Our customers run motor drives in older factories and need them separated from the shared supply. We want to build our own ventilated three-phase dry-type isolation transformer for indoor floor mounting.

1. Rating: 34 kVA continuous, 60 Hz. Supply 460 V, three wires, delta. Output 460Y/266 V with neutral.
2. An electrician can match it to a supply 5% high or low, with the power off and ordinary hand tools.
3. High-frequency noise from the drives must be led to earth, not passed to the supply.
4. A short circuit at the output draws at most 1.5 kA. The unit survives it until the site's 60 A supply breaker clears.
5. Air up to 40 °C, no fan. Average winding rise at most 150 K; full-load loss at most 1,400 W.
6. At most 610 mm wide, 430 mm deep and 900 mm high over everything, and 180 kg.
7. Enclosure type 2: vertical drips must not reach live parts.
8. Average sound level at most 45 dB(A).
9. Supply enters low on the left in 1 in EMT conduit; output leaves low on the right through a 1 in trade-size hole. Cables are 16 mm² copper. Four M12 floor anchors.
10. A crane with a spreader bar lifts the whole unit. Core and coils must lift out for repair. Allow twice the weight in both cases.
11. 10 kV impulse level; to be listed under UL 1561.
12. 400 units a year at a works cost of at most USD 1,800, with tooling paid off in the first year.

We are a transformer works with core cutting, winding, varnishing, sheet metal, welding, machining and painting. Outside suppliers offer castings, mouldings, extrusions, composite profiles, pressings, plating, rubber and standard hardware.

# The design

## What 34 kVA asks of the copper, steel and air

Line current is 34,000 / (√3 × 460) = 42.7 A. In a delta primary, each phase carries 42.7 / √3 = 24.6 A.

Four load cases shape the structure:
- continuous heat without a fan
- the forces of an output short circuit
- a lift at twice the weight
- an electrician's spanner on the voltage taps

At 40 °C ambient and 150 K average rise, a 30 K hot-spot allowance brings the insulation to 220 °C. Everything rigid in or on a coil must therefore be class 220.

## Three coils in 610 mm

| Choice | Taken | Alternative, and why it loses |
|---|---|---|
| Core | One three-leg core, about 86 kg | Three single-phase frame cores with the same legs need about 148 kg of steel. With 21 kg of aluminium, 11 kg remains for everything else. |
| Conductor | Aluminium, about 21 kg | Copper of equal resistance weighs twice as much and costs more per kilogram. The cost aim rules it out. |
| Air ducts | Front and rear of each coil | Three 10 mm ducts all round make each coil 60 mm wider. The row of coils alone becomes 636 mm. |
| Winding order | Secondary inside, primary outside | With the primary inside, its taps must pass out through the secondary. |

The legs are 70 × 110 mm. With 83 secondary turns, each turn carries 266 / 83 = 3.2 V. That gives 1.62 T at a stacking factor of 0.965, which suits grain-oriented steel with mitred joints. No bolt passes through the core; the clamp bolts run behind the yokes and beside their ends.

Secondary strip of 9 × 2.8 mm runs at 42.7 / 25.2 = 1.7 A/mm². Primary strip of 7.1 × 2.24 mm runs at 24.6 / 15.9 = 1.5 A/mm². Estimated loss at 170 °C is 408 W in the secondaries, 506 W in the primaries, 160 W in the core and 156 W of allowances: 1,230 W.

## Taps without lopsided force

The primary has 151 turns, tapped for 144 and 137: 483, 460 and 437 V. Taps at one end would leave all the idle turns at that end, and a short circuit would push the windings apart axially. I break the outer layer in the middle and put two taps on each side. A bolted jumper bridges the break. At 460 V, seven turns still lie idle on one side. The axial force that this leaves in a short circuit is an open point: it must be worked out against the block wedges and tie straps before release.

Each tap is a 4 mm aluminium tab, cold-welded to a lifted turn. Packers back its foot, and glass tape round the coil holds it against the spanner.

## Noise and faults

One turn of 0.2 mm copper foil lies between the windings and is earthed. Its ends overlap by 20 mm with insulation between them; if they touched, the foil would be a shorted turn.

A primary fault to the shield is fed straight from the supply, and the shield's earth lead must carry it until the breaker clears. I reckon with 10 kA. A 4 mm² lead would withstand that for only 143² × 4² / 10,000² = 0.003 s. The 10 mm² cable of the delta leads withstands it for 143² × 10² / 10,000² = 0.020 s, longer than the 0.017 s of one cycle, in which a moulded-case breaker should clear such a fault. But the factor 143 is for copper that starts at 90 °C. Beside windings at 170 °C it is about 96, and the time falls to 0.009 s. So the lead must grow to 16 mm², which lasts 0.024 s, or the breaker must be quicker. Each lead is brazed to the foil over 40 mm. The foil round the joint then offers (2 × 40 + 4) × 0.2 = 17 mm²; a lap of 15 mm would offer 7 mm², less than the lead.

At 170 °C the estimated impedance is √(2.7² + 2.4²) = 3.6%, so a short circuit draws 42.7 / 0.036 = 1.2 kA. At 20 °C the resistance falls to 1.7% and the impedance to 2.9%, and the current rises to about 1.45 kA. Tapered wedges press each coil down on its blocks, and more wedges fill the space between coil tube and leg.

## Air in, drips out

Air enters through 108 floor slots, about 500 cm² in all, and leaves under the lid at front and rear. Plain louvres at coil height would open straight onto the taps. Instead, the top of each cover leans inward at 45°, so drips run back out. A slotted grille, about 350 cm² open, bridges the two lips, and pockets close the lip ends.

## Carrying the weight, stopping the hum

Folded side panels serve as frame, legs and lifting points, which saves a welded frame. Core and coils stand on four 10 mm neoprene pads on two rails. In a lift at twice the weight, each rail takes 1,300 N at 41 mm from the wall, or 53 N·m. A cross channel joins the rails so that this moment does not twist the 2 mm sides. A soft copper strap carries earth past the rubber.

The windings lie more than 120 mm below the 44 mm lifting holes, but a rod or a tool could still reach that far. The holes have the size of a 1¼ in knockout, so a standard steel plug snaps into each after the lift.

## Materials and processes at 400 a year

This volume does not repay press tools for the case. Laser, turret punch and brake need none.

| Family | Material | Process, and what it asks |
|---|---|---|
| Sides, floor, grille | Steel DC01, 2 and 1.5 mm | Turret punched for the many repeated holes, folded, powder coated |
| Covers, lid, baffles | Steel DC01, 1.5 mm | Laser, folded; bends stop short of corners |
| Rails, channel, core clamps | Mild steel S235, 3 and 4 mm | Laser, folded; earth seats on the clamps stay bare |
| Core | Grain-oriented electrical steel, 0.3 mm | Sheared strips, stacked with shifted mitres |
| Windings | Aluminium winding | Aramid-wrapped strip, wound on a mandrel |
| Leads, tabs, terminals | Aluminium 1350 | Mostly laser and fold; contact faces masked from the varnish |
| Sticks, rods, blocks, wedges | Pultruded GRP, class 220 | Sawn lengths; wedges then milled to a taper |
| Phase barriers | Pultruded GRP, class 220 | Routed, since a laser chars the edges |
| Terminal board | GPO-3 laminate | Sawn and drilled |
| Shield and earth links | Copper ETP | Laser; formed to shape |
| Pads; liners | Rubber CR; aramid paper | Steel-rule die |

Bought parts are the cable and ring lugs, aluminium-to-copper splices, conduit fittings, lifting-hole plugs, rubber bushes, weld studs, clinch nuts, labels and standard fasteners.

## Order of assembly

1. Stack the lower yoke and legs, and bolt on the lower clamps.
2. Lower the wound coils over the legs and wedge them. Lace in the upper yoke, fit its clamps, then drive the top wedges.
3. Weld the star point, fit the terminal board and connect the delta leads. Dip and bake the whole with contacts masked, then fit cable lugs and tap jumpers.
4. Join floor, sides, rails and cross channel, and bolt the earth strap to the earth bar.
5. Lower core and coils onto the pads; fit bushes, the strap's upper bolt and the conduit connector.
6. Fit the vent baffles, covers and lid. For repair, the baffles come off before the core is lifted. After the last lift, snap the plugs into the lifting holes.

## Check against the brief

| Need | Verdict |
|---|---|
| 1. Rating | Turns and conductors sized for it; load test to be done |
| 2. Supply ±5% | Met: 437, 460 and 483 V, by bolted jumpers behind the front cover |
| 3. Noise | Earthed shield fitted; attenuation to be tested |
| 4. Short circuit | Estimated at 1.2 kA hot and 1.45 kA cold, a thin margin; axial force to be worked out, current and survival to be tested |
| 5. Heat and loss | 1,230 W estimated; loss and rise to be tested |
| 6. Size | Met: 552 × 389 × 813 mm over connector and screw heads, within 610 × 430 × 900 mm |
| 6. Mass | About 166 kg from the volumes of the parts, as used for the lift: 2 × 1,630 / (2 × 9.81). To be weighed |
| 7. Drips | To be tested |
| 8. Sound | To be tested |
| 9. Connections | Met: 1 in connector and 35 mm outlet hole, lugs for 6 to 50 mm², 14 mm anchor slots |
| 10. Lifting | Tie straps 650 / (16.6 × 2) = 20 MPa; rail shelf, with the load spread at 45° from two pads, 53,000 × 6 / (2 × 118 × 4²) = 84 MPa, below the 235 MPa yield. The pull of the block wedges on the straps comes on top and is to be worked out. Proof lift to be done |
| 11. Impulse, listing | 22 mm from winding ends to yokes; to be tested |
| 12. Cost | Not costed; aluminium windings and the lack of press tools serve it |

Weak spots, all still open:
- The coil sides have no ducts where they face each other, so the hot spot is likely there. It is to be measured in the heat run; above 220 °C, each side needs one duct, for which the size limit has room, or the strip a larger section.
- The shield leads depend on a quick breaker, and the brief gives no fault current for the supply. As long as they are 10 mm², the breaker must let through less than 96² × 10² = 0.92 million A²s; that is to be confirmed for the site.
- There is no protection inside, and the 60 A breaker must also ride through the inrush; that is to be worked out against its magnetic trip, and tested.

design.py (build123d, millimetres) builds the pieces and their assembly, and ends with product, the parts list, where each made piece names the folder of its shop programs. Its other words: bodies: what moves as one, the first standing still; joins: how the copies of a body hold; joints: a tree, each at 0 in the pose drawn; order: each copy with the way it comes from, and how far; show: about six seconds of the product at work; yearly: how many are made in a year; spec: the ratings, loads, sizes and flows of such a product; tools: tool points with their payload; harnesses: wires and cables with their ends, holds and runs, cut to length. Part 1 of 3:

FILE: design.py
"""Ventilated three-phase dry-type isolation transformer: 34 kVA, 460 V delta to 460Y/266 V, 60 Hz, class 220."""

import math
from collections import defaultdict
from functools import cache

from build123d import *


# ---------------------------------------------------------------- case
WIDTH, DEPTH, HEIGHT = 533, 381, 813  # over the lid
SKIN_T = 1.5  # lid, covers, baffles and grille; every fold has an inside radius of its sheet's thickness
FRAME_T = 2  # sides and bottom screen
LID_PLAY, SCREEN_PLAY = 0.25, 0.4  # a side, for bends and powder
CASE_X, CASE_Y, CASE_TOP = WIDTH / 2 - SKIN_T - LID_PLAY, DEPTH / 2 - 2 * SKIN_T, HEIGHT - SKIN_T
RELIEF = 5  # bends stop this short of a box corner
CORNER_R, SMALL_R = 3, 2  # free corners of cut plates and of thin sheet
FLANGE = 43  # upright flanges and feet of the sides
TOP_FLANGE = 16
ANCHOR_IN, ANCHOR_Y, ANCHOR_SLOT = 24, 140, (28, 14)  # floor slots for M12 anchors
LIFT_D, LIFT_Z = 44, 743
PLUG_D, PLUG_T, PLUG_NECK = 50, 1, 6  # closes a lifting hole, which has the size of a 1 1/4 in knockout
PILOT, SHIELD_HOLE_Y, SHIELD_HOLE_Z = 5.5, 165, 704  # pilot holes for weather shields
CONDUIT_D, CONDUIT_Y, CONDUIT_Z = 35, -38, 136  # 1 in trade size
KNOCKOUT_Y, KNOCKOUT_STEP = 145, 0.8
LID_SKIRT, LID_RELIEF, LID_SEAM = 42, 3.5, 0.3
LID_SCREW_Y, LID_SCREW_Z = 133, 792
COVER_W, COVER_BOTTOM, COVER_TOP = 510, 100, 663
LIP_W, LIP_Z, LIP_ANGLE = 440, 665, 45
LIP_LENGTH = 146  # it ends level with the lid's skirt
BAFFLE_Y, BAFFLE_Z, BAFFLE_W, BAFFLE_H = 89, 645, 45, 162  # back, floor and size of the pocket at each end of a lip
BAFFLE_GAP, BAFFLE_FLANGE, BAFFLE_STUD_AT, BAFFLE_STUD_Z = 3, 27, 15, (30, 100)
GRILLE_X, GRILLE_Y, GRILLE_H = 228, 80, 45  # hangs under the lid, level with the ends of the lips
GRILLE_END_Y, GRILLE_FLANGE, GRILLE_RIM = 84, 17, 12
GRILLE_SLOT, GRILLE_PITCH, GRILLE_COUNT = (30, 8), (11, 34), (39, 4)
SCREW_X, COVER_SCREW_Z, SCREEN_SCREW_Z = 243, (145, 390, 635), 86
SCREW_LENGTH, SCREW_HOLE = 10, 8
SCREEN_X, SCREEN_Y, SCREEN_Z = CASE_X - FRAME_T, CASE_Y - FRAME_T - SCREEN_PLAY, 72
SCREEN_RIM, SCREEN_END_RIM = 40, 20
VENT_SLOT, VENT_PITCH, VENT_COUNT = (60, 8), (16, 70), (27, 4)
RAIL_BOLT_Y, RAIL_BOLT_Z, SQUARE_HOLE = 144, 205, 11
STEEL_T = 4  # rails and core clamps
RAIL_TOP, RAIL_LENGTH, RAIL_SHELF, RAIL_LEG = 184, 340, 63, 46
CROSS_L, CROSS_W, CROSS_H, CROSS_T = 508, 96, 28, 3
CROSS_BOLT_X, CROSS_BOLT_Y = 214, 28
LABEL_T = 0.3
LABELS = {"Nameplate": (156, 100, 497), "Listing label": (84, 34, 429), "Test label": (40, 36, 392), "Warning label": (76, 38, 354)}  # width, height, z

# ---------------------------------------------------------------- core: 1.62 T, 3.2 V a turn
LEG_W, STACK, LEG_PITCH, WINDOW_H = 70, 110, 156, 250
LAMINATION = 0.3
PACKET, LAP_SHIFT = 5, 5  # strips are shifted to and fro in threes so that the mitres lap; drawn in thicker packets
CORE_Z = 485  # middle of core and coils
LEGS = (-LEG_PITCH, 0, LEG_PITCH)
CORE_W = 2 * LEG_PITCH + LEG_W
YOKE_Z = (WINDOW_H + LEG_W) / 2  # from the middle
SPACER_D, SHIM_T = 14, 1
SLEEVE_D, SLEEVE_BORE, SLEEVE_L = 18, 14.2, STACK - 2
# No bolt passes through the core: two lie along the back of each yoke, and one beside each of its ends
YOKE_BOLT_X, YOKE_BOLT_Z = LEG_PITCH / 2, YOKE_Z + (LEG_W + SLEEVE_D) / 2
END_BOLT_X, END_BOLT_Z = CORE_W / 2 + 10, WINDOW_H / 2 + 20
SQUEEZE = 0.6  # the last half turn of each nut squeezes the stack by this much, and seats the clamps on their spacer; drawn before it
LINER_T = 1
EARTH_STRIP_W, EARTH_STRIP_T, EARTH_STRIP_TUCK, EARTH_STRIP_R = 20, 0.5, 40, 1
EARTH_STRIP_X, EARTH_STRIP_Y = -55, 42  # beside a yoke bolt, which squeezes the sheets onto it
CLAMP_Y = STACK / 2 + LINER_T  # inner face of a clamp
CLAMP_FACE = CLAMP_Y + STEEL_T
SPACER_L = 2 * CLAMP_Y - SHIM_T - SQUEEZE  # shims are chosen to give the squeeze on the stack as built
CLAMP_LENGTH, CLAMP_FOOT = 488, 48
AIR_HOLE_D, AIR_HOLE_Z, AIR_HOLE_PITCH, AIR_HOLES = 40, 42, 54, 6  # in the lower clamps, under the yoke
UPPER_CLAMP_H, UPPER_CLAMP_FLANGE = 106, 25
SLING_D, SLING_X, SLING_Z = 22, 218, 72
TIE_W, TIE_T, TIE_END = 25, 2, 13  # straps along the outer legs
TIE_BOLT_Z = (267, 693)
PAD_X, PAD_Y, PAD_SIZE, PAD_T = 222, 85, (44, 36), 10
BUSH_D, BUSH_T, BUSH_NECK = 28, 6, 15
CLAMP_Z, UPPER_CLAMP_Z = RAIL_TOP + PAD_T, CORE_Z + WINDOW_H / 2  # undersides of the lower and upper clamps

# ---------------------------------------------------------------- coils
SECONDARY_VOLTS, TAP_VOLTS, HERTZ = 266, (437, 460, 483), 60
LINE_AMPS, PHASE_AMPS = 42.7, 24.6
IMPEDANCE = 0.036  # at 170 C: 2.7% resistance and 2.4% leakage reactance
TURNS_SECONDARY, TURNS_AT_TAPS = 83, (137, 144, 151)
WIRE_SECONDARY, WIRE_PRIMARY = (9, 2.8), (7.1, 2.24)  # aramid-wrapped aluminium in 4 and 6 layers, with aramid sheet between them
TURN_PITCH, TURN_T, TURN_EDGE = 7.6, 2.75, 0.9  # a primary turn over its covering and varnish
HALF_LAYER, BREAK_H = 12, 3 * TURN_PITCH  # turns on each side of the break in the outer layer, and its height
BLOCK_W, BLOCK_L, BLOCK_T = 40, 140, 12
BLOCK_WEDGE = (160, BLOCK_W, 9, 3)  # length, width, thick and thin end; a pair over a coil fills 10.5 to 13.5
COIL_H = WINDOW_H - 2 * BLOCK_T
WINDING_H = 2 * HALF_LAYER * TURN_PITCH + BREAK_H
END_COLLAR = (COIL_H - WINDING_H) / 2
WINDING_Z = CORE_Z - WINDING_H / 2  # the lower end, where all leads leave
WEDGE, WEDGE_GAP, WEDGE_X = (180, 18, 7, 2), 8, 24  # a pair between leg and tube fills 7 to 9
WEDGE_SHIFT = WEDGE[0] * (WEDGE[2] + WEDGE[3] - WEDGE_GAP) / (WEDGE[2] - WEDGE[3])
TUBE_T, SECONDARY_BUILD, BARRIER_T, PRIMARY_HALF = 2, 14, 1, 9
END_BAND_W, END_BAND_T = 25, 0.5
SHIELD_T, SHIELD_LAP = 0.2, 20  # one turn of soft copper foil
LAP_STRIP_W, LAP_STRIP_T = 60, 0.5  # the insulation between its ends
SHIELD_STEP = SHIELD_T + LAP_STRIP_T
TAIL_D, TAIL_L, TAIL_LAP, TAIL_NOTCH = 5, 103, 40, 10  # its earth lead, brazed on before it goes over the coil; the long lap gives the foil round it more section than the lead
TAIL_X = 34  # that lead's ring on the rear clamp
DUCT = 10  # at front and rear only; in the windows the layers lie on each other
STICK_W, STICK_L, STICK_X = 8, 244, 30
STICK_WAIST, STICK_FLUTE, STICK_R = 4, 3, 1
CORNER_ROD_D = 7  # under the corners of the two outer ducts
INNER_ROD_W, INNER_ROD_TOP, INNER_ROD_LAND = 20, 7, 1  # the profile at the corners of the inner duct: its seat, its crown, and what is left at heel and toe
PHASE_BARRIER_T, PHASE_BARRIER_W, PHASE_BARRIER_H, PHASE_BARRIER_R = 3, 240, 244, 5
BRACE_W, BRACE_H, BRACE_NOTCH = 30, 46, 6.5  # its tongue, which braces the long delta lead
BLOCK_X = (LEG_PITCH - PHASE_BARRIER_T - BLOCK_W) / 2


def over(outline, build, duct=0):
    """The outline (half width, half depth, corner radius) after winding on a build and laying in a duct."""
    return outline[0] + build, outline[1] + build + duct, outline[2] + build


TUBE_IN = (LEG_W / 2 + 1, STACK / 2 + WEDGE_GAP, 3)
TUBE_OUT = over(TUBE_IN, TUBE_T)
SECONDARY_IN = over(TUBE_OUT, 0, DUCT)
SECONDARY_OUT = over(SECONDARY_IN, SECONDARY_BUILD)
BARRIER_IN = over(SECONDARY_OUT, 0, DUCT)
SHIELD_IN = over(BARRIER_IN, BARRIER_T)
SHIELD_OUT = over(SHIELD_IN, SHIELD_T)
PRIMARY_IN = over(SHIELD_OUT, BARRIER_T, SHIELD_STEP)
PRIMARY_MID = over(PRIMARY_IN, PRIMARY_HALF)
PRIMARY_OUT = over(PRIMARY_MID, PRIMARY_HALF, DUCT)
OUTER_LAYER_IN = over(PRIMARY_OUT, -TURN_T)
PRIMARY_DUCT_W = 119
EXIT_X, EXIT_NOTCH, EXIT_L = 20, (10, 4), 24  # the primary's start and finish are bent down through notches in its collar
START_Y, FINISH_Y = -PRIMARY_IN[1] - TURN_T / 2, -PRIMARY_OUT[1] + TURN_T / 2
EXITS = {"start": (EXIT_X, START_Y), "finish": (-EXIT_X, FINISH_Y)}
SPLICE_D, SPLICE_L, SPLICE_GRIP = 9, 22, 10  # joins each to its copper lead
SPLICE_Z = WINDING_Z - EXIT_L + SPLICE_GRIP
BEAD_ROOM = 4.5  # beside the weld of a lead
LEAD_PAD = (44, 30)
TAP_PAD = (26, 30)
PACKER, PACKER_Z = (24, 2.5, 9), 8.5
LOOP_W, LOOP_H = 28, LINER_T + PACKER[1]  # a tapped turn is lifted over its pad
TAB_W, TAB_T, TAB_FOOT, TAB_REACH, TAB_HOLE_AT = 20, 4, 34, 27, 18
TAB_Y, TAB_RISE = -PRIMARY_OUT[1] - LOOP_H, 21  # a tab's foot lies on its loop, with the tongue above it
TAP_BAND_W, TAP_BAND_T, TAP_BAND_UP = 20, 1.5, 2.5  # five turns of glass banding tape at 500 N, just under the tab's bend
# Four taps from the top down, even about the break, so that the ampere-turns stay centred on the secondary
TAP_X, TAP_Z, TAP_STEP = 20, (BREAK_H + TURN_PITCH) / 2, (TURNS_AT_TAPS[1] - TURNS_AT_TAPS[0]) * TURN_PITCH
TAPS = {1: (-TAP_X, TAP_Z + TAP_STEP), 2: (-TAP_X, TAP_Z), 3: (TAP_X, -TAP_Z), 4: (-TAP_X, -TAP_Z - TAP_STEP)}
BRIDGED = dict(zip(TAP_VOLTS, ((1, 4), (2, 4), (2, 3))))  # the taps that the jumper joins for each supply
SUPPLY_VOLTS = TAP_VOLTS[1]

# ---------------------------------------------------------------- terminals and earthing
BAR_W, BAR_T = 20, 3
LEAD_TOP = WINDING_Z + WIRE_SECONDARY[0]  # a lead laps the end turn of its winding, and no other
LEAD_HIGH_Z, LEAD_LOW_Z = 335, 329  # the delta leads cross on two levels
TERMINAL_PITCH = LEG_PITCH / 3
TERMINAL_X = {name: (k - 3) * TERMINAL_PITCH for k, name in enumerate(("X1", "H1", "X0", "X2", "H2", "H3", "X3"))}
BOARD_L, BOARD_H, BOARD_T = 400, 88, 8  # it backs each pad down to the mouth of its lug, and ends above the feet of the clamps
BOARD_Y, BOARD_Z, BOARD_UP = -136, 262, 24  # its front face, midway between the rows of bolts, and its upper edge from there
SOCKET_HOLE = 22  # round the head of a lug's bolt, which clamps metal only
FLOAT_HOLE = 11  # lets a pad that is welded to the coils lie 2.5 off its place
BOLT_PAIR = 20
BOARD_ROWS = (BOARD_Z - BOLT_PAIR / 2, BOARD_Z + BOLT_PAIR / 2)
TERMINAL_UP, TERMINAL_DOWN, LUG_DOWN, RING_UP, LINK_UP = 45, BOARD_H - BOARD_UP, 34, 35, 31  # from midway between those rows
NEUTRAL_Y, NEUTRAL_Z, NEUTRAL_LAND = -95, BOARD_Z + LINK_UP - BAR_T, 5  # middle of the bar's top face, and what is left of it beside a weld
STAR_SIDESTEP, STAR_KNEES = 36, (20, 65)  # a star lead slants out from behind its line lead, between these heights over the bar
BRACKET_T, BRACKET_H, BRACKET_FOOT, BRACKET_HOLE_AT, BRACKET_X = 3, 38, 27, 18, 208
BRACKET_REACH = -BOARD_Y - BOARD_T - CLAMP_FACE
LUG_W, LUG_H, LUG_TANG, LUG_BORE, LUG_BORE_Z = 16, 18, 5, 10, 8.5
LUG_TIP, LUG_NECK, LUG_MOUTH = 10, 13, 30  # from its hole
LUG_PIP, LUG_PIP_AT, LUG_PIP_HOLE = (5, 2.5), 20, 5.3  # a pip under the barrel sits in the pad and stops the lug turning
LUG_SCREW_D, LUG_SCREW_L, LUG_SCREW_PROUD, LUG_KEY = 10, 10, 3, 5
RING_D, RING_T, RING_L, RING_NECK = 16, 2, 26, (16, 7)  # a wide palm: 35 MPa on the aluminium at 7 N m
RING_BARREL_D, RING_BARREL_L, RING_Z = 8, 13, 4.5
EARTH_X, EARTH_Y, EARTH_BAR = -130, -160, (110, 25, 5)
EARTH_STUDS, EARTH_STUD_PITCH = 3, 35
EARTH_TOP = SCREEN_Z + FRAME_T + EARTH_BAR[2]
STRAP_W, STRAP_T, STRAP_R = 25, 0.8, 25  # soft copper, 20 mm2
STRAP_BOLT_Y = -91  # in the foot of the front clamp
BOND_X, BOND_DROP, BOND_R = -EARTH_STRIP_X, 25, 2  # the same strip joins the two lower clamps
EARTH_HOLES = [*[(-x - TAIL_X, BOARD_ROWS[1]) for x in LEGS], (-BOND_X, BOARD_Z), (BOND_X, BOARD_Z)]  # in their webs: shield leads, bond and core earth strip
BARE_D = 32  # both faces of a clamp are left bare round each earth bolt and tie strap bolt

# ---------------------------------------------------------------- standard fasteners, by thread
FLATS = {6: 10, 8: 13, 10: 16}
HEAD_H = {6: 4, 8: 5.3, 10: 6.4}
NUT_H = {6: 5.2, 8: 6.8, 10: 8.4}
CLOSE = {6: 6.4, 8: 8.4, 10: 10.5}  # washers and lugs
CLEAR = {6: 6.6, 8: 9, 10: 11}
COARSE = {8: 10}  # across several bends, or over the flange of a weld stud
WASHER = {6: (12, 1.6), 8: (16, 1.6), 10: (20, 2)}  # ISO 7089
LARGE = {6: (18, 1.6)}  # ISO 7093
CONICAL = {6: (14, 1.5), 8: (18, 2), 10: (23, 2.5)}  # DIN 6796, pressed flat
TOOTHED, TEETH = {6: (11, 0.7), 8: (15, 0.8)}, 8  # DIN 6797 A
TIP_CHAMFER = 0.6
INSERT_D, INSERT_H, INSERT_R = 15, 3, 1.1  # crown of a lock nut M10
SCREW_HEAD_H, SCREW_FLANGE, FLANGE_NUT_H = 5.5, (14.2, 1.1), 6
CLINCH_D, CLINCH_H, CLINCH_HOLE, CLINCH_SHANK = 11, 4, 8.7, 0.9  # self-clinching nut M6
STUD_L, STUD_FLANGE, STUD_FLANGE_H = {6: 12, 8: 25}, {6: 7, 8: 9}, 1  # ISO 13918 PS
WELD_NUT, WELD_NUT_HOLE, WELD_NUT_PILOT = (14, 6.5), 10.5, (10.4, 0.5)  # DIN 929 M8
CARRIAGE_L, CARRIAGE_NECK = 20, (10.4, 10.4, 4)
CARRIAGE_HEAD_D, CARRIAGE_HEAD_H, CARRIAGE_RIM = 24, 5, 0.8

# ---------------------------------------------------------------- conduit fittings, 1 in trade size
CONNECTOR_D, CONNECTOR_H, CONNECTOR_HEXAGON = 36, 15, (40, 6)
SOCKET_D, SOCKET_DEPTH, THROAT_D = 29.8, 13, 27  # takes 1 in EMT, 29.5 across, up to a stop
NIPPLE_D, NIPPLE_PITCH, NIPPLE_L = 33, 2.2, 13  # 1 in NPSM
LOCKNUT_D, LOCKNUT_T = 45, 4
LOCKNUT_NOTCHES, LOCKNUT_NOTCH_D, LOCKNUT_NOTCH_AT = 8, 7, 24
BUSHING_D, BUSHING_THREAD, BUSHING_LIP, BUSHING_BORE, BUSHING_R = 40, 6.5, 4, 25, 2

ON_FACE = (Align.CENTER, Align.CENTER, Align.MIN)
UNDER_FACE = (Align.CENTER, Align.CENTER, Align.MAX)


def strip(plane, points, t, radius=None):
    """Section of a bent sheet: one face follows the points, and the metal lies to their left."""
    radius = radius or t
    near = [Vector(p) for p in points]
    ways = [(b - a).normalized() for a, b in zip(near, near[1:])]
    lefts = [Vector(-w.Y, w.X) for w in ways]
    far = [p + (m + n) * (t / (1 + m.dot(n))) for p, m, n in zip(near, lefts[:1] + lefts, lefts + lefts[-1:])]
    with BuildSketch(plane) as section:
        Polygon(*near, *far[::-1], align=None)
        for k in range(1, len(near) - 1):
            inside, outside = (far[k], near[k]) if ways[k - 1].cross(ways[k]).Z > 0 else (near[k], far[k])
            fillet(section.vertices().sort_by_distance(inside)[0], radius)
            fillet(section.vertices().sort_by_distance(outside)[0], radius + t)
    return section.sketch


def free_corners(plate, t):
    """The four corner edges of a folded plate that has no holes yet."""
    return plate.edges().filter_by(GeomType.LINE).filter_by(lambda edge: math.isclose(edge.length, t))


def packets():
    """The plane on which each packet of core strips lies, and its shift."""
    return [(Plane.XZ.offset(k * PACKET - STACK / 2), LAP_SHIFT * (-1) ** k) for k in range(STACK // PACKET)]


def band(inner, outer):
    """Section of a coil layer between two outlines."""
    with BuildSketch() as section:
        RectangleRounded(2 * outer[0], 2 * outer[1], outer[2])
        RectangleRounded(2 * inner[0], 2 * inner[1], inner[2], mode=Mode.SUBTRACT)
    return section.sketch


def primary_section(outer):
    """Two packs of three layers, with a duct between them at front and rear."""
    x, y, r = PRIMARY_MID
    with BuildSketch() as ducts:
        RectangleRounded(2 * x, 2 * (y + DUCT), r)
        Rectangle(PRIMARY_DUCT_W, 2 * PRIMARY_OUT[1], mode=Mode.INTERSECT)
        RectangleRounded(2 * x, 2 * y, r, mode=Mode.SUBTRACT)
    with BuildSketch() as section:
        add(band(PRIMARY_IN, outer))
        add(ducts.sketch, mode=Mode.SUBTRACT)
    return section.sketch


def corner_seat(outline, d):
    """Where a rod touches both walls of the duct that lies over the corner of an outline."""
    x, y, r = outline
    rise = r * d / DUCT - DUCT / 2
    return x - r + math.sqrt((r - d / 2) ** 2 - rise**2), y + DUCT - r + rise


def landing(outline, point, side):
    """Where a taut tape from a point before an outline meets its left (-1) or right (1) front corner."""
    x, y, r = outline
    centre = Vector(side * (x - r), r - y)
    reach = Vector(point) - centre
    return centre + reach.normalized().rotate(Axis.Z, side * math.degrees(math.acos(r / reach.length))) * r


def terminal_holes(plane):
    """Two M6 holes to the board, the hole 8.4 of a lug M8, and the hole for its pip."""
    with BuildSketch(plane) as holes:
        with GridLocations(0, BOLT_PAIR, 1, 2):
            Circle(CLEAR[6] / 2)
        with Locations((0, -LUG_DOWN)):
            Circle(CLOSE[8] / 2)
        with Locations((0, -LUG_DOWN - LUG_PIP_AT)):
            Circle(LUG_PIP_HOLE / 2)
    return holes.sketch


# ================================================================ case
@cache
def make_side_panel():
    """Origin on the floor in the middle of the outer face; the flanges point to +x."""
    lid_screws = [(s * LID_SCREW_Y, LID_SCREW_Z) for s in (-1, 1)]
    cover_screws = [(CASE_X - SCREW_X, z) for z in COVER_SCREW_Z]
    with BuildPart() as panel:
        extrude(strip(Plane.XY.offset(RELIEF), [(FLANGE, CASE_Y), (0, CASE_Y), (0, -CASE_Y), (FLANGE, -CASE_Y)], FRAME_T), CASE_TOP - 2 * RELIEF)
        extrude(strip(Plane.XZ, [(TOP_FLANGE, CASE_TOP), (0, CASE_TOP), (0, 0), (FLANGE, 0)], FRAME_T), CASE_Y - RELIEF, both=True)
        with BuildSketch():  # the flanges run down to the floor as legs
            with Locations(((FLANGE + RELIEF) / 2, 0)), GridLocations(0, 2 * CASE_Y - FRAME_T, 1, 2):
                Rectangle(FLANGE - RELIEF, FRAME_T)
        extrude(amount=RELIEF)
        for x, mode in ((FRAME_T, Mode.ADD), (0, Mode.SUBTRACT)):  # knockouts, sheared part way in
            with BuildSketch(Plane.YZ.offset(x)):
                with Locations((-KNOCKOUT_Y, CONDUIT_Z), (KNOCKOUT_Y, CONDUIT_Z)):
                    Circle(CONDUIT_D / 2)
            extrude(amount=KNOCKOUT_STEP, mode=mode)
        with BuildSketch(Plane.YZ):  # holes of the wall
            with Locations(*lid_screws):
                Circle(CLINCH_HOLE / 2)
            with Locations((-SHIELD_HOLE_Y, SHIELD_HOLE_Z), (SHIELD_HOLE_Y, SHIELD_HOLE_Z)):
                Circle(PILOT / 2)
            with Locations((0, LIFT_Z)):
                Circle(LIFT_D / 2)
            with Locations((CONDUIT_Y, CONDUIT_Z)):
                Circle(CONDUIT_D / 2)
            with Locations((-RAIL_BOLT_Y, RAIL_BOLT_Z), (RAIL_BOLT_Y, RAIL_BOLT_Z)):
                Rectangle(SQUARE_HOLE, SQUARE_HOLE)
        extrude(amount=FRAME_T, mode=Mode.SUBTRACT)
        with BuildSketch(Plane.XZ):  # holes of both upright flanges
            with Locations(*cover_screws):
                Circle(CLINCH_HOLE / 2)
            with Locations((CASE_X - SCREW_X, SCREEN_SCREW_Z)):
                Circle(SCREW_HOLE / 2)
        extrude(amount=CASE_Y, both=True, mode=Mode.SUBTRACT)
        with BuildSketch():  # anchor slots
            with Locations((ANCHOR_IN, -ANCHOR_Y), (ANCHOR_IN, ANCHOR_Y)):
                SlotOverall(*ANCHOR_SLOT, rotation=90)
        extrude(amount=FRAME_T, mode=Mode.SUBTRACT)
    return panel.part


@cache
def make_cover():
    """Origin at floor level in the plane of the inner face; the vent lip leans to +y."""
    slope = math.radians(LIP_ANGLE)
    lip_end = (LIP_LENGTH * math.cos(slope), LIP_Z + LIP_LENGTH * math.sin(slope))
    with BuildPart() as cover:
        with BuildSketch(Plane.XZ):
            with Locations((0, COVER_BOTTOM)):
                RectangleRounded(COVER_W, COVER_TOP - COVER_BOTTOM, SMALL_R, align=(Align.CENTER, Align.MIN))
            with Locations(*[(s * SCREW_X, z) for s in (-1, 1) for z in COVER_SCREW_Z]):
                Circle(SCREW_HOLE / 2, mode=Mode.SUBTRACT)
        extrude(amount=SKIN_T)
        extrude(strip(Plane.YZ, [(0, COVER_TOP), (0, LIP_Z), lip_end], SKIN_T), LIP_W / 2, both=True)
        fillet(cover.faces().sort_by(Axis.Z)[-1].edges().sort_by(SortBy.LENGTH)[:2], CORNER_R)
    return cover.part


@cache
def make_vent_baffle():
    """A blind pocket beside the open end of a lip, which keeps hands and dropped things off the taps.

    Origin on the side's wall, at the foot of the pocket's back; the cover lies toward -y.
    """
    length, cheek = CASE_Y - FRAME_T - BAFFLE_GAP - BAFFLE_Y, BAFFLE_W + SKIN_T
    slope = math.tan(math.radians(LIP_ANGLE))
    low = LIP_Z - BAFFLE_Z - BAFFLE_GAP + (FRAME_T + BAFFLE_GAP) * slope
    high = low + (length - RELIEF) * slope
    with BuildPart() as baffle:
        extrude(strip(Plane.XY.offset(LID_RELIEF), [(0, BAFFLE_FLANGE), (0, 0), (BAFFLE_W, 0), (BAFFLE_W, -length)], SKIN_T), BAFFLE_H - LID_RELIEF)
        extrude(strip(Plane.XZ.offset(LID_RELIEF), [(SKIN_T, 0), (cheek, 0), (cheek, LID_RELIEF)], SKIN_T), length - LID_RELIEF)
        with BuildSketch(Plane.YZ.offset(CASE_X - FRAME_T - LIP_W / 2 - BAFFLE_GAP)):  # room for the lip
            Polygon((-length, low), (-RELIEF, high), (RELIEF, high), (RELIEF, BAFFLE_H), (-length, BAFFLE_H), align=None)
        extrude(amount=BAFFLE_W, mode=Mode.SUBTRACT)
        with BuildSketch(Plane.YZ), Locations(*[(BAFFLE_STUD_AT, z) for z in BAFFLE_STUD_Z]):
            Circle(SCREW_HOLE / 2)
        extrude(amount=SKIN_T, mode=Mode.SUBTRACT)
    return baffle.part


@cache
def make_mirrored_vent_baffle():
    with BuildPart() as baffle:
        mirror(make_vent_baffle(), Plane.XZ)
    return baffle.part


@cache
def make_lid():
    """Origin in the middle of the top face."""
    x, y = WIDTH / 2, DEPTH / 2
    with BuildPart() as lid:
        extrude(strip(Plane.YZ, [(y, -LID_SKIRT), (y, 0), (-y, 0), (-y, -LID_SKIRT)], SKIN_T), x - LID_RELIEF, both=True)
        extrude(strip(Plane.XZ, [(x, -LID_SKIRT), (x, 0), (-x, 0), (-x, -LID_SKIRT)], SKIN_T), y - LID_RELIEF, both=True)
        with BuildSketch(Plane.XY.offset(-LID_SKIRT)):  # the long skirts lap the short ones at the corners
            with GridLocations(0, DEPTH - SKIN_T, 1, 2):
                Rectangle(WIDTH, SKIN_T)
            with GridLocations(WIDTH - SKIN_T, 0, 2, 1):
                Rectangle(SKIN_T, DEPTH - 2 * (SKIN_T + LID_SEAM))
        extrude(amount=LID_SKIRT - LID_RELIEF)
        with BuildSketch(Plane.YZ):
            with Locations((0, LID_SCREW_Z - HEIGHT)), GridLocations(2 * LID_SCREW_Y, 0, 2, 1):
                Circle(SCREW_HOLE / 2)
        extrude(amount=x, both=True, mode=Mode.SUBTRACT)
    return lid.part


@cache
def make_vent_grille():
    """Bridges the two lips, so that both vents lead to the coils through its slots only. Origin in the middle of the underside."""
    x, y, top = GRILLE_X, GRILLE_Y - SKIN_T, GRILLE_H - SKIN_T
    with BuildPart() as grille:
        extrude(strip(Plane.XZ, [(-x - GRILLE_FLANGE, top), (-x, top), (-x, 0), (x, 0), (x, top), (x + GRILLE_FLANGE, top)], SKIN_T), GRILLE_END_Y, both=True)
        with BuildSketch():  # room for the rims and their reliefs
            Rectangle(2 * (x - RELIEF), 2 * GRILLE_END_Y)
            Rectangle(2 * x, 2 * (GRILLE_Y - RELIEF), mode=Mode.SUBTRACT)
        extrude(amount=SKIN_T, mode=Mode.SUBTRACT)
        extrude(strip(Plane.YZ, [(-y, SKIN_T - GRILLE_RIM), (-y, 0), (y, 0), (y, SKIN_T - GRILLE_RIM)], SKIN_T), x - 2 * RELIEF, both=True)
        with BuildSketch(), GridLocations(*GRILLE_PITCH, *GRILLE_COUNT):
            SlotOverall(*GRILLE_SLOT, rotation=90)
        extrude(amount=SKIN_T, mode=Mode.SUBTRACT)
    return grille.part


@cache
def make_bottom_screen():
    """Origin in the middle of the underside, which is left flat for forks."""
    x, y = SCREEN_X, SCREEN_Y
    screws = [(s * SCREW_X, SCREEN_SCREW_Z - SCREEN_Z) for s in (-1, 1)]
    with BuildPart() as screen:
        extrude(strip(Plane.YZ, [(-y, SCREEN_RIM), (-y, 0), (y, 0), (y, SCREEN_RIM)], FRAME_T), x - RELIEF, both=True)
        extrude(strip(Plane.XZ, [(-x, SCREEN_END_RIM), (-x, 0), (x, 0), (x, SCREEN_END_RIM)], FRAME_T), y - RELIEF, both=True)
        with BuildSketch(Plane.XZ):
            with Locations(*screws):
                Circle(CLINCH_HOLE / 2)
        extrude(amount=y, both=True, mode=Mode.SUBTRACT)
        with BuildSketch():  # air inlet
            with GridLocations(*VENT_PITCH, *VENT_COUNT):
                SlotOverall(*VENT_SLOT, rotation=90)
        extrude(amount=FRAME_T, mode=Mode.SUBTRACT)
    return screen.part


@cache
def make_support_rail():
    """An angle along each side; origin at the middle of its heel."""
    with BuildPart() as rail:
        extrude(strip(Plane.XZ, [(0, RAIL_LEG), (0, 0), (RAIL_SHELF, 0)], STEEL_T), RAIL_LENGTH / 2, both=True)
        fillet(free_corners(rail, STEEL_T), CORNER_R)
        with BuildSketch(Plane.YZ):
            with Locations((0, RAIL_BOLT_Z - RAIL_TOP + STEEL_T)), GridLocations(2 * RAIL_BOLT_Y, 0, 2, 1):
                Rectangle(SQUARE_HOLE, SQUARE_HOLE)
        with BuildSketch():
            with Locations((CASE_X - FRAME_T - PAD_X, 0)), GridLocations(0, 2 * PAD_Y, 1, 2):
                Circle(CLEAR[10] / 2)
            with Locations((CASE_X - FRAME_T - CROSS_BOLT_X, 0)), GridLocations(0, 2 * CROSS_BOLT_Y, 1, 2):
                Circle(CLEAR[8] / 2)
        extrude(amount=STEEL_T, mode=Mode.SUBTRACT)
    return rail.part


@cache
def make_cross_channel():
    """Bolted onto both rails, it keeps the weight on their shelves from twisting the sides. Origin in the middle of its back."""
    y = CROSS_W / 2
    with BuildPart() as channel:
        extrude(strip(Plane.YZ, [(-y, CROSS_H), (-y, 0), (y, 0), (y, CROSS_H)], CROSS_T), CROSS_L / 2, both=True)
        fillet(free_corners(channel, CROSS_T), CORNER_R)
        with GridLocations(2 * CROSS_BOLT_X, 2 * CROSS_BOLT_Y, 2, 2):
            Hole(COARSE[8] / 2)
    return channel.part


# ================================================================ core and clamps
@cache
def make_outer_leg():
    """Strips mitred at both ends; the window lies toward +x."""
    w, h = LEG_W / 2, WINDOW_H / 2
    with BuildPart() as leg:
        for plane, shift in packets():
            with BuildSketch(plane), Locations((0, shift)):
                Polygon((-w, -h - LEG_W), (w, -h), (w, h), (-w, h + LEG_W), align=None)
        extrude(amount=PACKET)
    return leg.part


@cache
def make_centre_leg():
    """Strips pointed off centre, and turned over from packet to packet."""
    w, h = LEG_W / 2, WINDOW_H / 2
    with BuildPart() as leg:
        for plane, shift in packets():
            with BuildSketch(plane):
                Polygon((-shift, -h - w), (w, shift - h), (w, shift + h), (shift, h + w), (-w, h - shift), (-w, -h - shift), align=None)
        extrude(amount=PACKET)
    return leg.part


@cache
def make_yoke():
    """Mitred strips with a vee for the centre leg; the windows lie toward +z."""
    x, w = CORE_W / 2, LEG_W / 2
    with BuildPart() as yoke:
        for plane, shift in packets():
            with BuildSketch(plane), Locations((-shift, 0)):
                Polygon((-x, -w), (x, -w), (x - LEG_W, w), (w, w), (0, 0), (-w, w), (LEG_W - x, w), align=None)
        extrude(amount=PACKET)
    return yoke.part


@cache
def make_earthed_yoke():
    """The lower yoke. Two of its sheets are scraped bare where the earth strip lies between them."""
    with BuildPart() as yoke:
        add(make_yoke())
        with Locations((EARTH_STRIP_X, EARTH_STRIP_Y, -LEG_W / 2)):  # the strip is extra to the stack, and the sheets bend round it; drawn as a slit
            Box(EARTH_STRIP_W, EARTH_STRIP_T, EARTH_STRIP_TUCK, align=(Align.CENTER, Align.MAX, Align.MIN), mode=Mode.SUBTRACT)
    return yoke.part


def clamp_holes(end, bottom):
    """The holes for yoke bolts, end bolts and tie straps in a lower (-1) or upper (1) clamp whose web begins at that height."""
    bolts = ((YOKE_BOLT_X, CORE_Z + end * YOKE_BOLT_Z), (END_BOLT_X, CORE_Z + end * END_BOLT_Z), (LEG_PITCH, TIE_BOLT_Z[end > 0]))
    with BuildSketch(Plane.XZ) as holes:
        with Locations(*[(s * x, z - bottom) for x, z in bolts for s in (-1, 1)]):
            Circle(CLEAR[8] / 2)
    return holes.sketch


@cache
def make_lower_clamp():
    """Origin at the middle of the heel; the foot points to -y. Front and rear clamp are alike, and core and coils stand on their feet."""
    with BuildPart() as clamp:
        extrude(strip(Plane.YZ, [(-CLAMP_FOOT, 0), (0, 0), (0, CORE_Z - WINDOW_H / 2 - CLAMP_Z)], STEEL_T), CLAMP_LENGTH / 2, both=True)
        fillet(free_corners(clamp, STEEL_T), CORNER_R)
        extrude(clamp_holes(-1, CLAMP_Z), STEEL_T, mode=Mode.SUBTRACT)
        with BuildSketch(Plane.XZ):
            with Locations((0, BOARD_Z - CLAMP_Z)), GridLocations(2 * (BRACKET_X - BRACKET_HOLE_AT), BOLT_PAIR, 2, 2):  # board brackets
                Circle(CLEAR[6] / 2)
            with Locations(*[(x, z - CLAMP_Z) for x, z in EARTH_HOLES]):
                Circle(CLEAR[6] / 2)
            with Locations((0, AIR_HOLE_Z)), GridLocations(AIR_HOLE_PITCH, 0, AIR_HOLES, 1):
                Circle(AIR_HOLE_D / 2)
        with BuildSketch():
            with Locations((0, CLAMP_Y - PAD_Y)), GridLocations(2 * PAD_X, 0, 2, 1):
                Circle((BUSH_NECK + 0.5) / 2)
            with Locations((EARTH_X, CLAMP_Y + STRAP_BOLT_Y)):  # earth strap
                Circle(WELD_NUT_HOLE / 2)
        extrude(amount=STEEL_T, mode=Mode.SUBTRACT)
    return clamp.part


@cache
def make_upper_clamp():
    """Origin at the middle of the lower inner edge; the flange points to -y."""
    with BuildPart() as clamp:
        extrude(strip(Plane.YZ, [(0, 0), (0, UPPER_CLAMP_H), (-UPPER_CLAMP_FLANGE, UPPER_CLAMP_H)], STEEL_T), CLAMP_LENGTH / 2, both=True)
        fillet(free_corners(clamp, STEEL_T), CORNER_R)
        extrude(clamp_holes(1, UPPER_CLAMP_Z), STEEL_T, mode=Mode.SUBTRACT)
        with BuildSketch(Plane.XZ):
            with Locations((-SLING_X, SLING_Z), (SLING_X, SLING_Z)):
                Circle(SLING_D / 2)
        extrude(amount=STEEL_T, mode=Mode.SUBTRACT)
    return clamp.part


@cache
def make_tie_strap():
    """Holds the upper clamp down against the block wedges, and carries core and coils when it is slung by that clamp. Origin in the lower hole."""
    span = TIE_BOLT_Z[1] - TIE_BOLT_Z[0]
    with BuildPart() as strap:
        with BuildSketch(Plane.XZ), Locations((0, span / 2)):
            RectangleRounded(TIE_W, span + 2 * TIE_END, CORNER_R)
            with GridLocations(0, span, 1, 2):
                Circle(CLOSE[8] / 2, mode=Mode.SUBTRACT)
        extrude(amount=TIE_T)
    return strap.part


@cache
def make_clamp_liner():
    with BuildPart() as liner:
        with BuildSketch(Plane.XZ):
            Rectangle(CORE_W, LEG_W)
        extrude(amount=LINER_T)
    return liner.part


@cache
def make_core_earth_strip():
    """Tucked in between the sheets of the lower yoke. Origin in its hole, on the inner face of the rear clamp."""
    y, yoke, end = EARTH_STRIP_Y - CLAMP_Y, CORE_Z - YOKE_Z - LEG_W / 2 - BOARD_Z, EARTH_STRIP_W / 2
    with BuildPart() as tongue:
        extrude(strip(Plane.YZ, [(0, -end), (0, 2 * end), (y, 2 * end), (y, yoke + EARTH_STRIP_TUCK)], EARTH_STRIP_T, EARTH_STRIP_R), end, both=True)
        fillet(free_corners(tongue, EARTH_STRIP_T), SMALL_R)
        with BuildSketch(Plane.XZ):
            Circle(CLEAR[6] / 2)
        extrude(amount=EARTH_STRIP_T, mode=Mode.SUBTRACT)
    return tongue.part


@cache
def make_clamp_bond():
    """Earths the rear lower clamp to the front one, which has the strap. Origin midway between its holes."""
    end = STRAP_W / 2
    with BuildPart() as bond:
        extrude(strip(Plane.YZ, [(-CLAMP_Y, end), (-CLAMP_Y, -BOND_DROP), (CLAMP_Y, -BOND_DROP), (CLAMP_Y, end)], STRAP_T, BOND_R), end, both=True)
        fillet(free_corners(bond, STRAP_T), CORNER_R)
        with BuildSketch(Plane.XZ):
            Circle(CLEAR[6] / 2)
        extrude(amount=CLAMP_Y, both=True, mode=Mode.SUBTRACT)
    return bond.part


@cache
def make_bolt_sleeve():
    """Covers the spacer of a yoke bolt. The core stands on the lower two, and the upper two hold its top yoke down."""
    with BuildPart() as sleeve:
        Cylinder(SLEEVE_D / 2, SLEEVE_L, align=ON_FACE)
        Hole(SLEEVE_BORE / 2)
    return sleeve.part


@cache
def make_clamp_spacer():
    """Stands between the clamps on each bolt, which would bend them in without it."""
    with BuildPart() as spacer:
        Cylinder(SPACER_D / 2, SPACER_L, align=ON_FACE)
        Hole(CLEAR[8] / 2)
    return spacer.part


@cache
def make_isolation_pad():
    with BuildPart() as pad:
        with BuildSketch():
            RectangleRounded(*PAD_SIZE, CORNER_R)
            Circle(CLEAR[10] / 2, mode=Mode.SUBTRACT)
        extrude(amount=PAD_T)
    return pad.part


# ================================================================ coils
@cache
def make_coil_tube():
    with BuildPart() as tube:
        extrude(band(TUBE_IN, TUBE_OUT), COIL_H / 2, both=True)
    return tube.part


@cache
def make_secondary_winding():
    with BuildPart() as winding:  # the room of its four layers and the sheets between them
        extrude(band(SECONDARY_IN, SECONDARY_OUT), WINDING_H / 2, both=True)
    return winding.part


@cache
def make_secondary_collar():
    with BuildPart() as collar:
        extrude(band(SECONDARY_IN, SECONDARY_OUT), END_COLLAR / 2, both=True)
        with BuildSketch():  # room for the welds of star lead and line lead
            with Locations((0, -SECONDARY_IN[1]), (0, -SECONDARY_OUT[1])):
                RectangleRounded(BAR_W + 2 * BEAD_ROOM, 2 * BEAD_ROOM, CORNER_R)
        extrude(amount=END_COLLAR / 2, both=True, mode=Mode.SUBTRACT)
    return collar.part


@cache
def make_winding_barrier():
    with BuildPart() as barrier:
        extrude(band(BARRIER_IN, SHIELD_IN), COIL_H / 2, both=True)
        with Locations((0, BARRIER_IN[1], TAIL_LAP - WINDING_H / 2)):  # notch for the shield's lead
            Box(TAIL_NOTCH, BARRIER_T, COIL_H / 2, align=(Align.CENTER, Align.MIN, Align.MAX), mode=Mode.SUBTRACT)
    return barrier.part


@cache
def make_electrostatic_shield():
    """An earthed turn between the windings. Its ends lap at the front with a strip between them, or it would be a shorted turn."""
    x, y, r = SHIELD_IN
    turn = [(SHIELD_LAP / 2, -y), (-x, -y), (-x, y), (x, y), (x, -y - SHIELD_STEP), (-SHIELD_LAP / 2, -y - SHIELD_STEP)]
    with BuildPart() as shield:
        extrude(strip(Plane.XY, turn, SHIELD_T, r), WINDING_H / 2, both=True)
    return shield.part


@cache
def make_shield_lap_strip():
    with BuildPart() as sheet:
        with BuildSketch(Plane.XZ):
            RectangleRounded(LAP_STRIP_W, COIL_H, SMALL_R)
        extrude(amount=LAP_STRIP_T)
    return sheet.part


@cache
def make_shield_wrap():
    x, y, r = SHIELD_OUT
    with BuildPart() as wrap:
        with BuildSketch():
            RectangleRounded(2 * PRIMARY_IN[0], 2 * PRIMARY_IN[1], PRIMARY_IN[2])
            with Locations((0, -SHIELD_STEP / 2)):
                RectangleRounded(2 * x, 2 * y + SHIELD_STEP, r, mode=Mode.SUBTRACT)
        extrude(amount=COIL_H / 2, both=True)
    return wrap.part


def outer_turn():
    """One turn of the primary's outer layer."""
    with BuildPart() as turn:  # a closed ring with bevelled edges
        extrude(band(OUTER_LAYER_IN, PRIMARY_OUT), TURN_PITCH / 2, both=True)
        chamfer([edge for face in turn.faces().filter_by(Axis.Z) for edge in face.outer_wire().edges()], TURN_EDGE)
    return turn.part


def tap_loop():
    """The raised and stripped stretch of a tapped turn. Origin in the middle of its crown."""
    x, ramp = LOOP_W / 2, LOOP_H + TURN_EDGE
    with BuildPart() as loop:
        extrude(strip(Plane.XY, [(-x - ramp, ramp), (-x, 0), (x, 0), (x + ramp, ramp)], WIRE_PRIMARY[1]), WIRE_PRIMARY[0] / 2, both=True)
    return loop.part


@cache
def make_primary_winding():
    """The room of five layers, and the turns of the sixth on both sides of its break."""
    with BuildPart() as winding:
        extrude(primary_section(OUTER_LAYER_IN), WINDING_H / 2, both=True)
        with Locations(*[(0, 0, s * (TAP_Z + k * TURN_PITCH)) for s in (-1, 1) for k in range(HALF_LAYER)]):
            add(outer_turn())
        with Locations(*[(x, TAB_Y, z) for x, z in TAPS.values()]):
            add(tap_loop())
        with Locations(*[(x, y, TURN_T - WINDING_H / 2) for x, y in EXITS.values()]):  # start and finish
            Box(*WIRE_PRIMARY, EXIT_L + TURN_T, align=UNDER_FACE)
    return winding.part


@cache
def make_primary_collar():
    with BuildPart() as collar:
        extrude(primary_section(PRIMARY_OUT), END_COLLAR / 2, both=True)
        with BuildSketch():  # lead notches
            with Locations((EXIT_X, -PRIMARY_IN[1]), (-EXIT_X, -PRIMARY_OUT[1])):
                RectangleRounded(EXIT_NOTCH[0], 2 * EXIT_NOTCH[1], SMALL_R)
        extrude(amount=END_COLLAR / 2, both=True, mode=Mode.SUBTRACT)
    return collar.part


@cache
def make_break_filler():
    """Keeps the two halves of the outer layer apart, and passes the clamping force across the break."""
    with BuildPart() as filler:
        extrude(band(OUTER_LAYER_IN, PRIMARY_OUT), BREAK_H / 2, both=True)
    return filler.part


@cache
def make_end_band():
    """Binds the last two turns to the collar."""
    with BuildPart() as tape:
        extrude(band(PRIMARY_OUT, over(PRIMARY_OUT, END_BAND_T)), END_BAND_W / 2, both=True)
    return tape.part


@cache
def make_tap_band():
    """Binds a tapped turn all round, and holds the foot of its tab down against the spanner. The tab lies toward -x."""
    x, y, r = PRIMARY_OUT
    left, right = (Vector(s * TAB_W / 2 - TAP_X, TAB_Y - TAB_T) for s in (-1, 1))
    with BuildPart() as tape:
        with BuildSketch(mode=Mode.PRIVATE) as bound:
            RectangleRounded(2 * x, 2 * y, r)
            Polygon(landing(PRIMARY_OUT, left, -1), left, right, landing(PRIMARY_OUT, right, 1), (0, 0), align=None)
        with BuildSketch():
            offset(bound.sketch, TAP_BAND_T)
            add(bound.sketch, mode=Mode.SUBTRACT)
        extrude(amount=TAP_BAND_W / 2, both=True)
    return tape.part


@cache
def make_tap_pad():
    """Slips under a tap's loop, and covers the turns behind the tab."""
    with BuildPart() as pad:
        with BuildSketch(Plane.XZ):
            RectangleRounded(*TAP_PAD, CORNER_R)
        extrude(amount=LINER_T)
    return pad.part


@cache
def make_tap_packer():
    """Backs a tab's foot above and below the loop, so that a push on the tongue does not twist the turn."""
    with BuildPart() as packer:
        Box(*PACKER, align=(Align.CENTER, Align.MIN, Align.CENTER))
    return packer.part


@cache
def make_lead_pad():
    """Parts a line lead from the star lead that leaves the coil behind it. Origin in the middle of its upper edge."""
    with BuildPart() as pad:
        with BuildSketch(Plane.XZ):
            RectangleRounded(*LEAD_PAD, CORNER_R, align=(Align.CENTER, Align.MAX))
        extrude(amount=LINER_T)
    return pad.part


@cache
def make_duct_stick():
    """Pultruded dogbone, 8 x 10."""
    with BuildPart() as stick:
        with BuildSketch():
            RectangleRounded(STICK_W, DUCT, STICK_R)
            with GridLocations(STICK_WAIST + 2 * STICK_FLUTE, 0, 2, 1):
                Circle(STICK_FLUTE, mode=Mode.SUBTRACT)
        extrude(amount=STICK_L / 2, both=True)
    return stick.part


@cache
def make_inner_corner_rod():
    """A pultruded corner profile: it sits flat on the tube and hooks over its corner, so that the pull of the turns neither tips nor shifts it.

    Origin where the planes of the tube's face and side meet; the duct lies toward -x.
    """
    r, land = TUBE_OUT[2], INNER_ROD_LAND
    toe = math.sqrt(r**2 - (r - land) ** 2) - r
    with BuildPart() as rod:
        with BuildSketch():
            with BuildLine():
                Polyline((-r, DUCT), (-INNER_ROD_TOP, DUCT), (-INNER_ROD_W, land), (-INNER_ROD_W, 0), (-r, 0))
                RadiusArc((-r, 0), (-land, toe), r)
                Polyline((-land, toe), (0, toe), (0, DUCT - r))
                RadiusArc((-r, DUCT), (0, DUCT - r), r)
            make_face()
        extrude(amount=COIL_H / 2, both=True)
    return rod.part


@cache
def make_corner_rod():
    with BuildPart() as rod:
        Cylinder(CORNER_ROD_D / 2, COIL_H)
    return rod.part


def folding_wedge(length, width, thick, thin):
    """One of a pair that grows thicker as it is driven together. Origin in the middle of the flat face; the thin end points to +x."""
    with BuildPart() as wedge:
        with BuildSketch(Plane.XZ):
            Polygon((-length / 2, 0), (length / 2, 0), (length / 2, thin), (-length / 2, thick), align=None)
        extrude(amount=width / 2, both=True)
    return wedge.part


@cache
def make_wedge():
    """Two pairs on each face of a leg, clear of the tie strap."""
    return folding_wedge(*WEDGE)


@cache
def make_block_wedge():
    """Two pairs under the upper clamps press each coil onto its blocks."""
    return folding_wedge(*BLOCK_WEDGE)


@cache
def make_coil_block():
    with BuildPart() as block:
        Box(BLOCK_W, BLOCK_L, BLOCK_T)
    return block.part


@cache
def make_phase_barrier():
    """Parts two coils; the long delta lead lies in the notch of its tongue."""
    front = -PHASE_BARRIER_W / 2
    with BuildPart() as barrier:
        with BuildSketch(Plane.YZ) as sheet:
            Rectangle(PHASE_BARRIER_W, PHASE_BARRIER_H)
            with Locations((front, -PHASE_BARRIER_H / 2)):
                Rectangle(BRACE_W, BRACE_H, align=(Align.MIN, Align.MAX))
            fillet(sheet.vertices(), PHASE_BARRIER_R)
            with Locations((front, LEAD_LOW_Z - CORE_Z)):
                SlotCenterToCenter(2 * (START_Y - front), BRACE_NOTCH, mode=Mode.SUBTRACT)
        extrude(amount=PHASE_BARRIER_T / 2, both=True)
    return barrier.part


@cache
def make_tap_tab():
    """Origin at the heel; the foot lies on a loop and two packers, and the tongue takes a lug M6."""
    with BuildPart() as tab:
        extrude(strip(Plane.YZ, [(0, -TAB_FOOT), (0, 0), (-TAB_REACH, 0)], TAB_T), TAB_W / 2, both=True)
        fillet(free_corners(tab, TAB_T), CORNER_R)
        with Locations((0, -TAB_HOLE_AT)):
            Hole(CLOSE[6] / 2)
    return tab.part


# ================================================================ leads and terminals
def terminal_bar(points):
    """A bar whose front follows the points over the board, and that ends as a terminal. Origin on the board's face."""
    with BuildPart() as bar:
        extrude(strip(Plane.YZ, [*points, (-BAR_T, points[-1][1]), (-BAR_T, -TERMINAL_DOWN)], BAR_T), BAR_W / 2, both=True)
        fillet(free_corners(bar, BAR_T), CORNER_R)
        extrude(terminal_holes(Plane.XZ), BAR_T, mode=Mode.SUBTRACT)
    return bar.part

@cache
def make_line_lead():
    """Its crank gives to a coil that is wound a little thick or thin."""
    y = -SECONDARY_OUT[1] - BAR_T - BOARD_Y
    return terminal_bar([(y, LEAD_TOP - BOARD_Z), (y, TERMINAL_UP)])


@cache
def make_neutral_link():
    return terminal_bar([(NEUTRAL_Y + BAR_W / 2 - NEUTRAL_LAND - BOARD_Y, LINK_UP)])


@cache
def make_star_lead():
    """It slants toward +x, and its foot lies on the neutral bar. Origin at the heel of that foot."""
    w, top, (low, high) = BAR_W / 2, LEAD_TOP - NEUTRAL_Z, STAR_KNEES
    toe = NEUTRAL_Y - w + NEUTRAL_LAND + SECONDARY_IN[1] - BAR_T
    with BuildPart() as lead:
        extrude(strip(Plane.YZ, [(toe, 0), (0, 0), (0, low)], BAR_T), w, both=True)
        with BuildSketch(Plane.XZ):
            Polygon((w, low), (w - STAR_SIDESTEP, high), (w - STAR_SIDESTEP, top), (-w - STAR_SIDESTEP, top), (-w - STAR_SIDESTEP, high), (-w, low), align=None)
        extrude(amount=BAR_T)
    return lead.part


@cache
def make_mirrored_star_lead():
    with BuildPart() as lead:
        mirror(make_star_lead(), Plane.YZ)
    return lead.part


@cache
def make_neutral_bar():
    """Lies flat, so that its four welds are made from above. Origin in the middle of its top face."""
    with BuildPart() as bar:
        Box(2 * (LEG_PITCH - STAR_SIDESTEP + NEUTRAL_LAND) + BAR_W, BAR_W, BAR_T, align=UNDER_FACE)
    return bar.part


@cache
def make_h_terminal():
    with BuildPart() as pad:
        with BuildSketch(Plane.XZ):
            with Locations((0, (TERMINAL_UP - TERMINAL_DOWN) / 2)):
                RectangleRounded(BAR_W, TERMINAL_UP + TERMINAL_DOWN, CORNER_R)
            with Locations((0, RING_UP)):  # lugs M6 of two delta leads, one on each face
                Circle(CLOSE[6] / 2, mode=Mode.SUBTRACT)
        extrude(amount=BAR_T)
        extrude(terminal_holes(Plane.XZ), BAR_T, mode=Mode.SUBTRACT)
    return pad.part


@cache
def make_terminal_board():
    """Origin on the front face, midway between the rows of bolts."""
    with BuildPart() as board:
        with BuildSketch(Plane.XZ):
            with Locations((0, BOARD_UP)):
                Rectangle(BOARD_L, BOARD_H, align=(Align.CENTER, Align.MAX))
            for name, x in TERMINAL_X.items():
                with Locations((x, 0)), GridLocations(0, BOLT_PAIR, 1, 2):
                    Circle((FLOAT_HOLE if name.startswith("X") else CLEAR[6]) / 2, mode=Mode.SUBTRACT)
            with GridLocations(2 * (BRACKET_X - BRACKET_HOLE_AT), BOLT_PAIR, 2, 2):
                Circle(CLEAR[6] / 2, mode=Mode.SUBTRACT)
            with Locations((0, -LUG_DOWN)), GridLocations(TERMINAL_PITCH, 0, len(TERMINAL_X), 1):
                Circle(SOCKET_HOLE / 2, mode=Mode.SUBTRACT)
        extrude(amount=-BOARD_T)
    return board.part


@cache
def make_board_bracket():
    """A channel; origin on the clamp's face, in the middle of the web."""
    x, y = BRACKET_T / 2, -BRACKET_REACH
    with BuildPart() as bracket:
        extrude(strip(Plane.XY, [(-BRACKET_FOOT, y), (x, y), (x, 0), (-BRACKET_FOOT, 0)], BRACKET_T), BRACKET_H / 2, both=True)
        fillet(free_corners(bracket, BRACKET_T), CORNER_R)
        with BuildSketch(Plane.XZ):
            with Locations((-BRACKET_HOLE_AT, 0)), GridLocations(0, BOLT_PAIR, 1, 2):
                Circle(CLEAR[6] / 2)
        extrude(amount=BRACKET_REACH, mode=Mode.SUBTRACT)
    return bracket.part


@cache
def make_earth_bar():
    with BuildPart() as bar:
        Box(*EARTH_BAR, align=ON_FACE)
        with GridLocations(EARTH_STUD_PITCH, 0, EARTH_STUDS, 1):
            Hole(COARSE[8] / 2)
    return bar.part


@cache
def make_earth_strap():
    """Bridges the rubber pads in a soft bow that passes little hum. Origin in its lower hole, on the earth bar."""
    bow, bolt, z, end = -CLAMP_Y - EARTH_Y, STRAP_BOLT_Y - EARTH_Y, CLAMP_Z - EARTH_TOP, STRAP_W / 2
    with BuildPart() as strap:
        extrude(strip(Plane.YZ, [(-end, 0), (bow, 0), (bow, z), (bolt - end, z)], STRAP_T, STRAP_R), end, both=True)
        fillet(free_corners(strap, STRAP_T), CORNER_R)
        with BuildSketch(Plane.XY, Plane((0, bolt, z - STRAP_T))):
            Circle(CLEAR[8] / 2)
        extrude(amount=STRAP_T, mode=Mode.SUBTRACT)
    return strap.part


# ================================================================ bought parts
def hexagon(flats, height):
    """A hexagon with chamfered corners, standing on z = 0."""
    with BuildPart() as prism:
        Cylinder(0.58 * flats, height, align=ON_FACE)
        chamfer(prism.edges().filter_by(GeomType.CIRCLE), 0.07 * flats)
        with BuildSketch():
            RegularPolygon(flats / 2, 6, major_radius=False)
        extrude(amount=height, mode=Mode.INTERSECT)
    return prism.part


@cache
def make_bolt(d, length):
    with BuildPart() as bolt:
        Cylinder(d / 2, length, align=UNDER_FACE)
        chamfer(bolt.edges().sort_by(Axis.Z)[0], TIP_CHAMFER)
        add(hexagon(FLATS[d], HEAD_H[d]))
    return bolt.part


@cache
def make_nut(d):
    with BuildPart() as nut:
        add(hexagon(FLATS[d], NUT_H[d]))
        Hole(d / 2)
    return nut.part
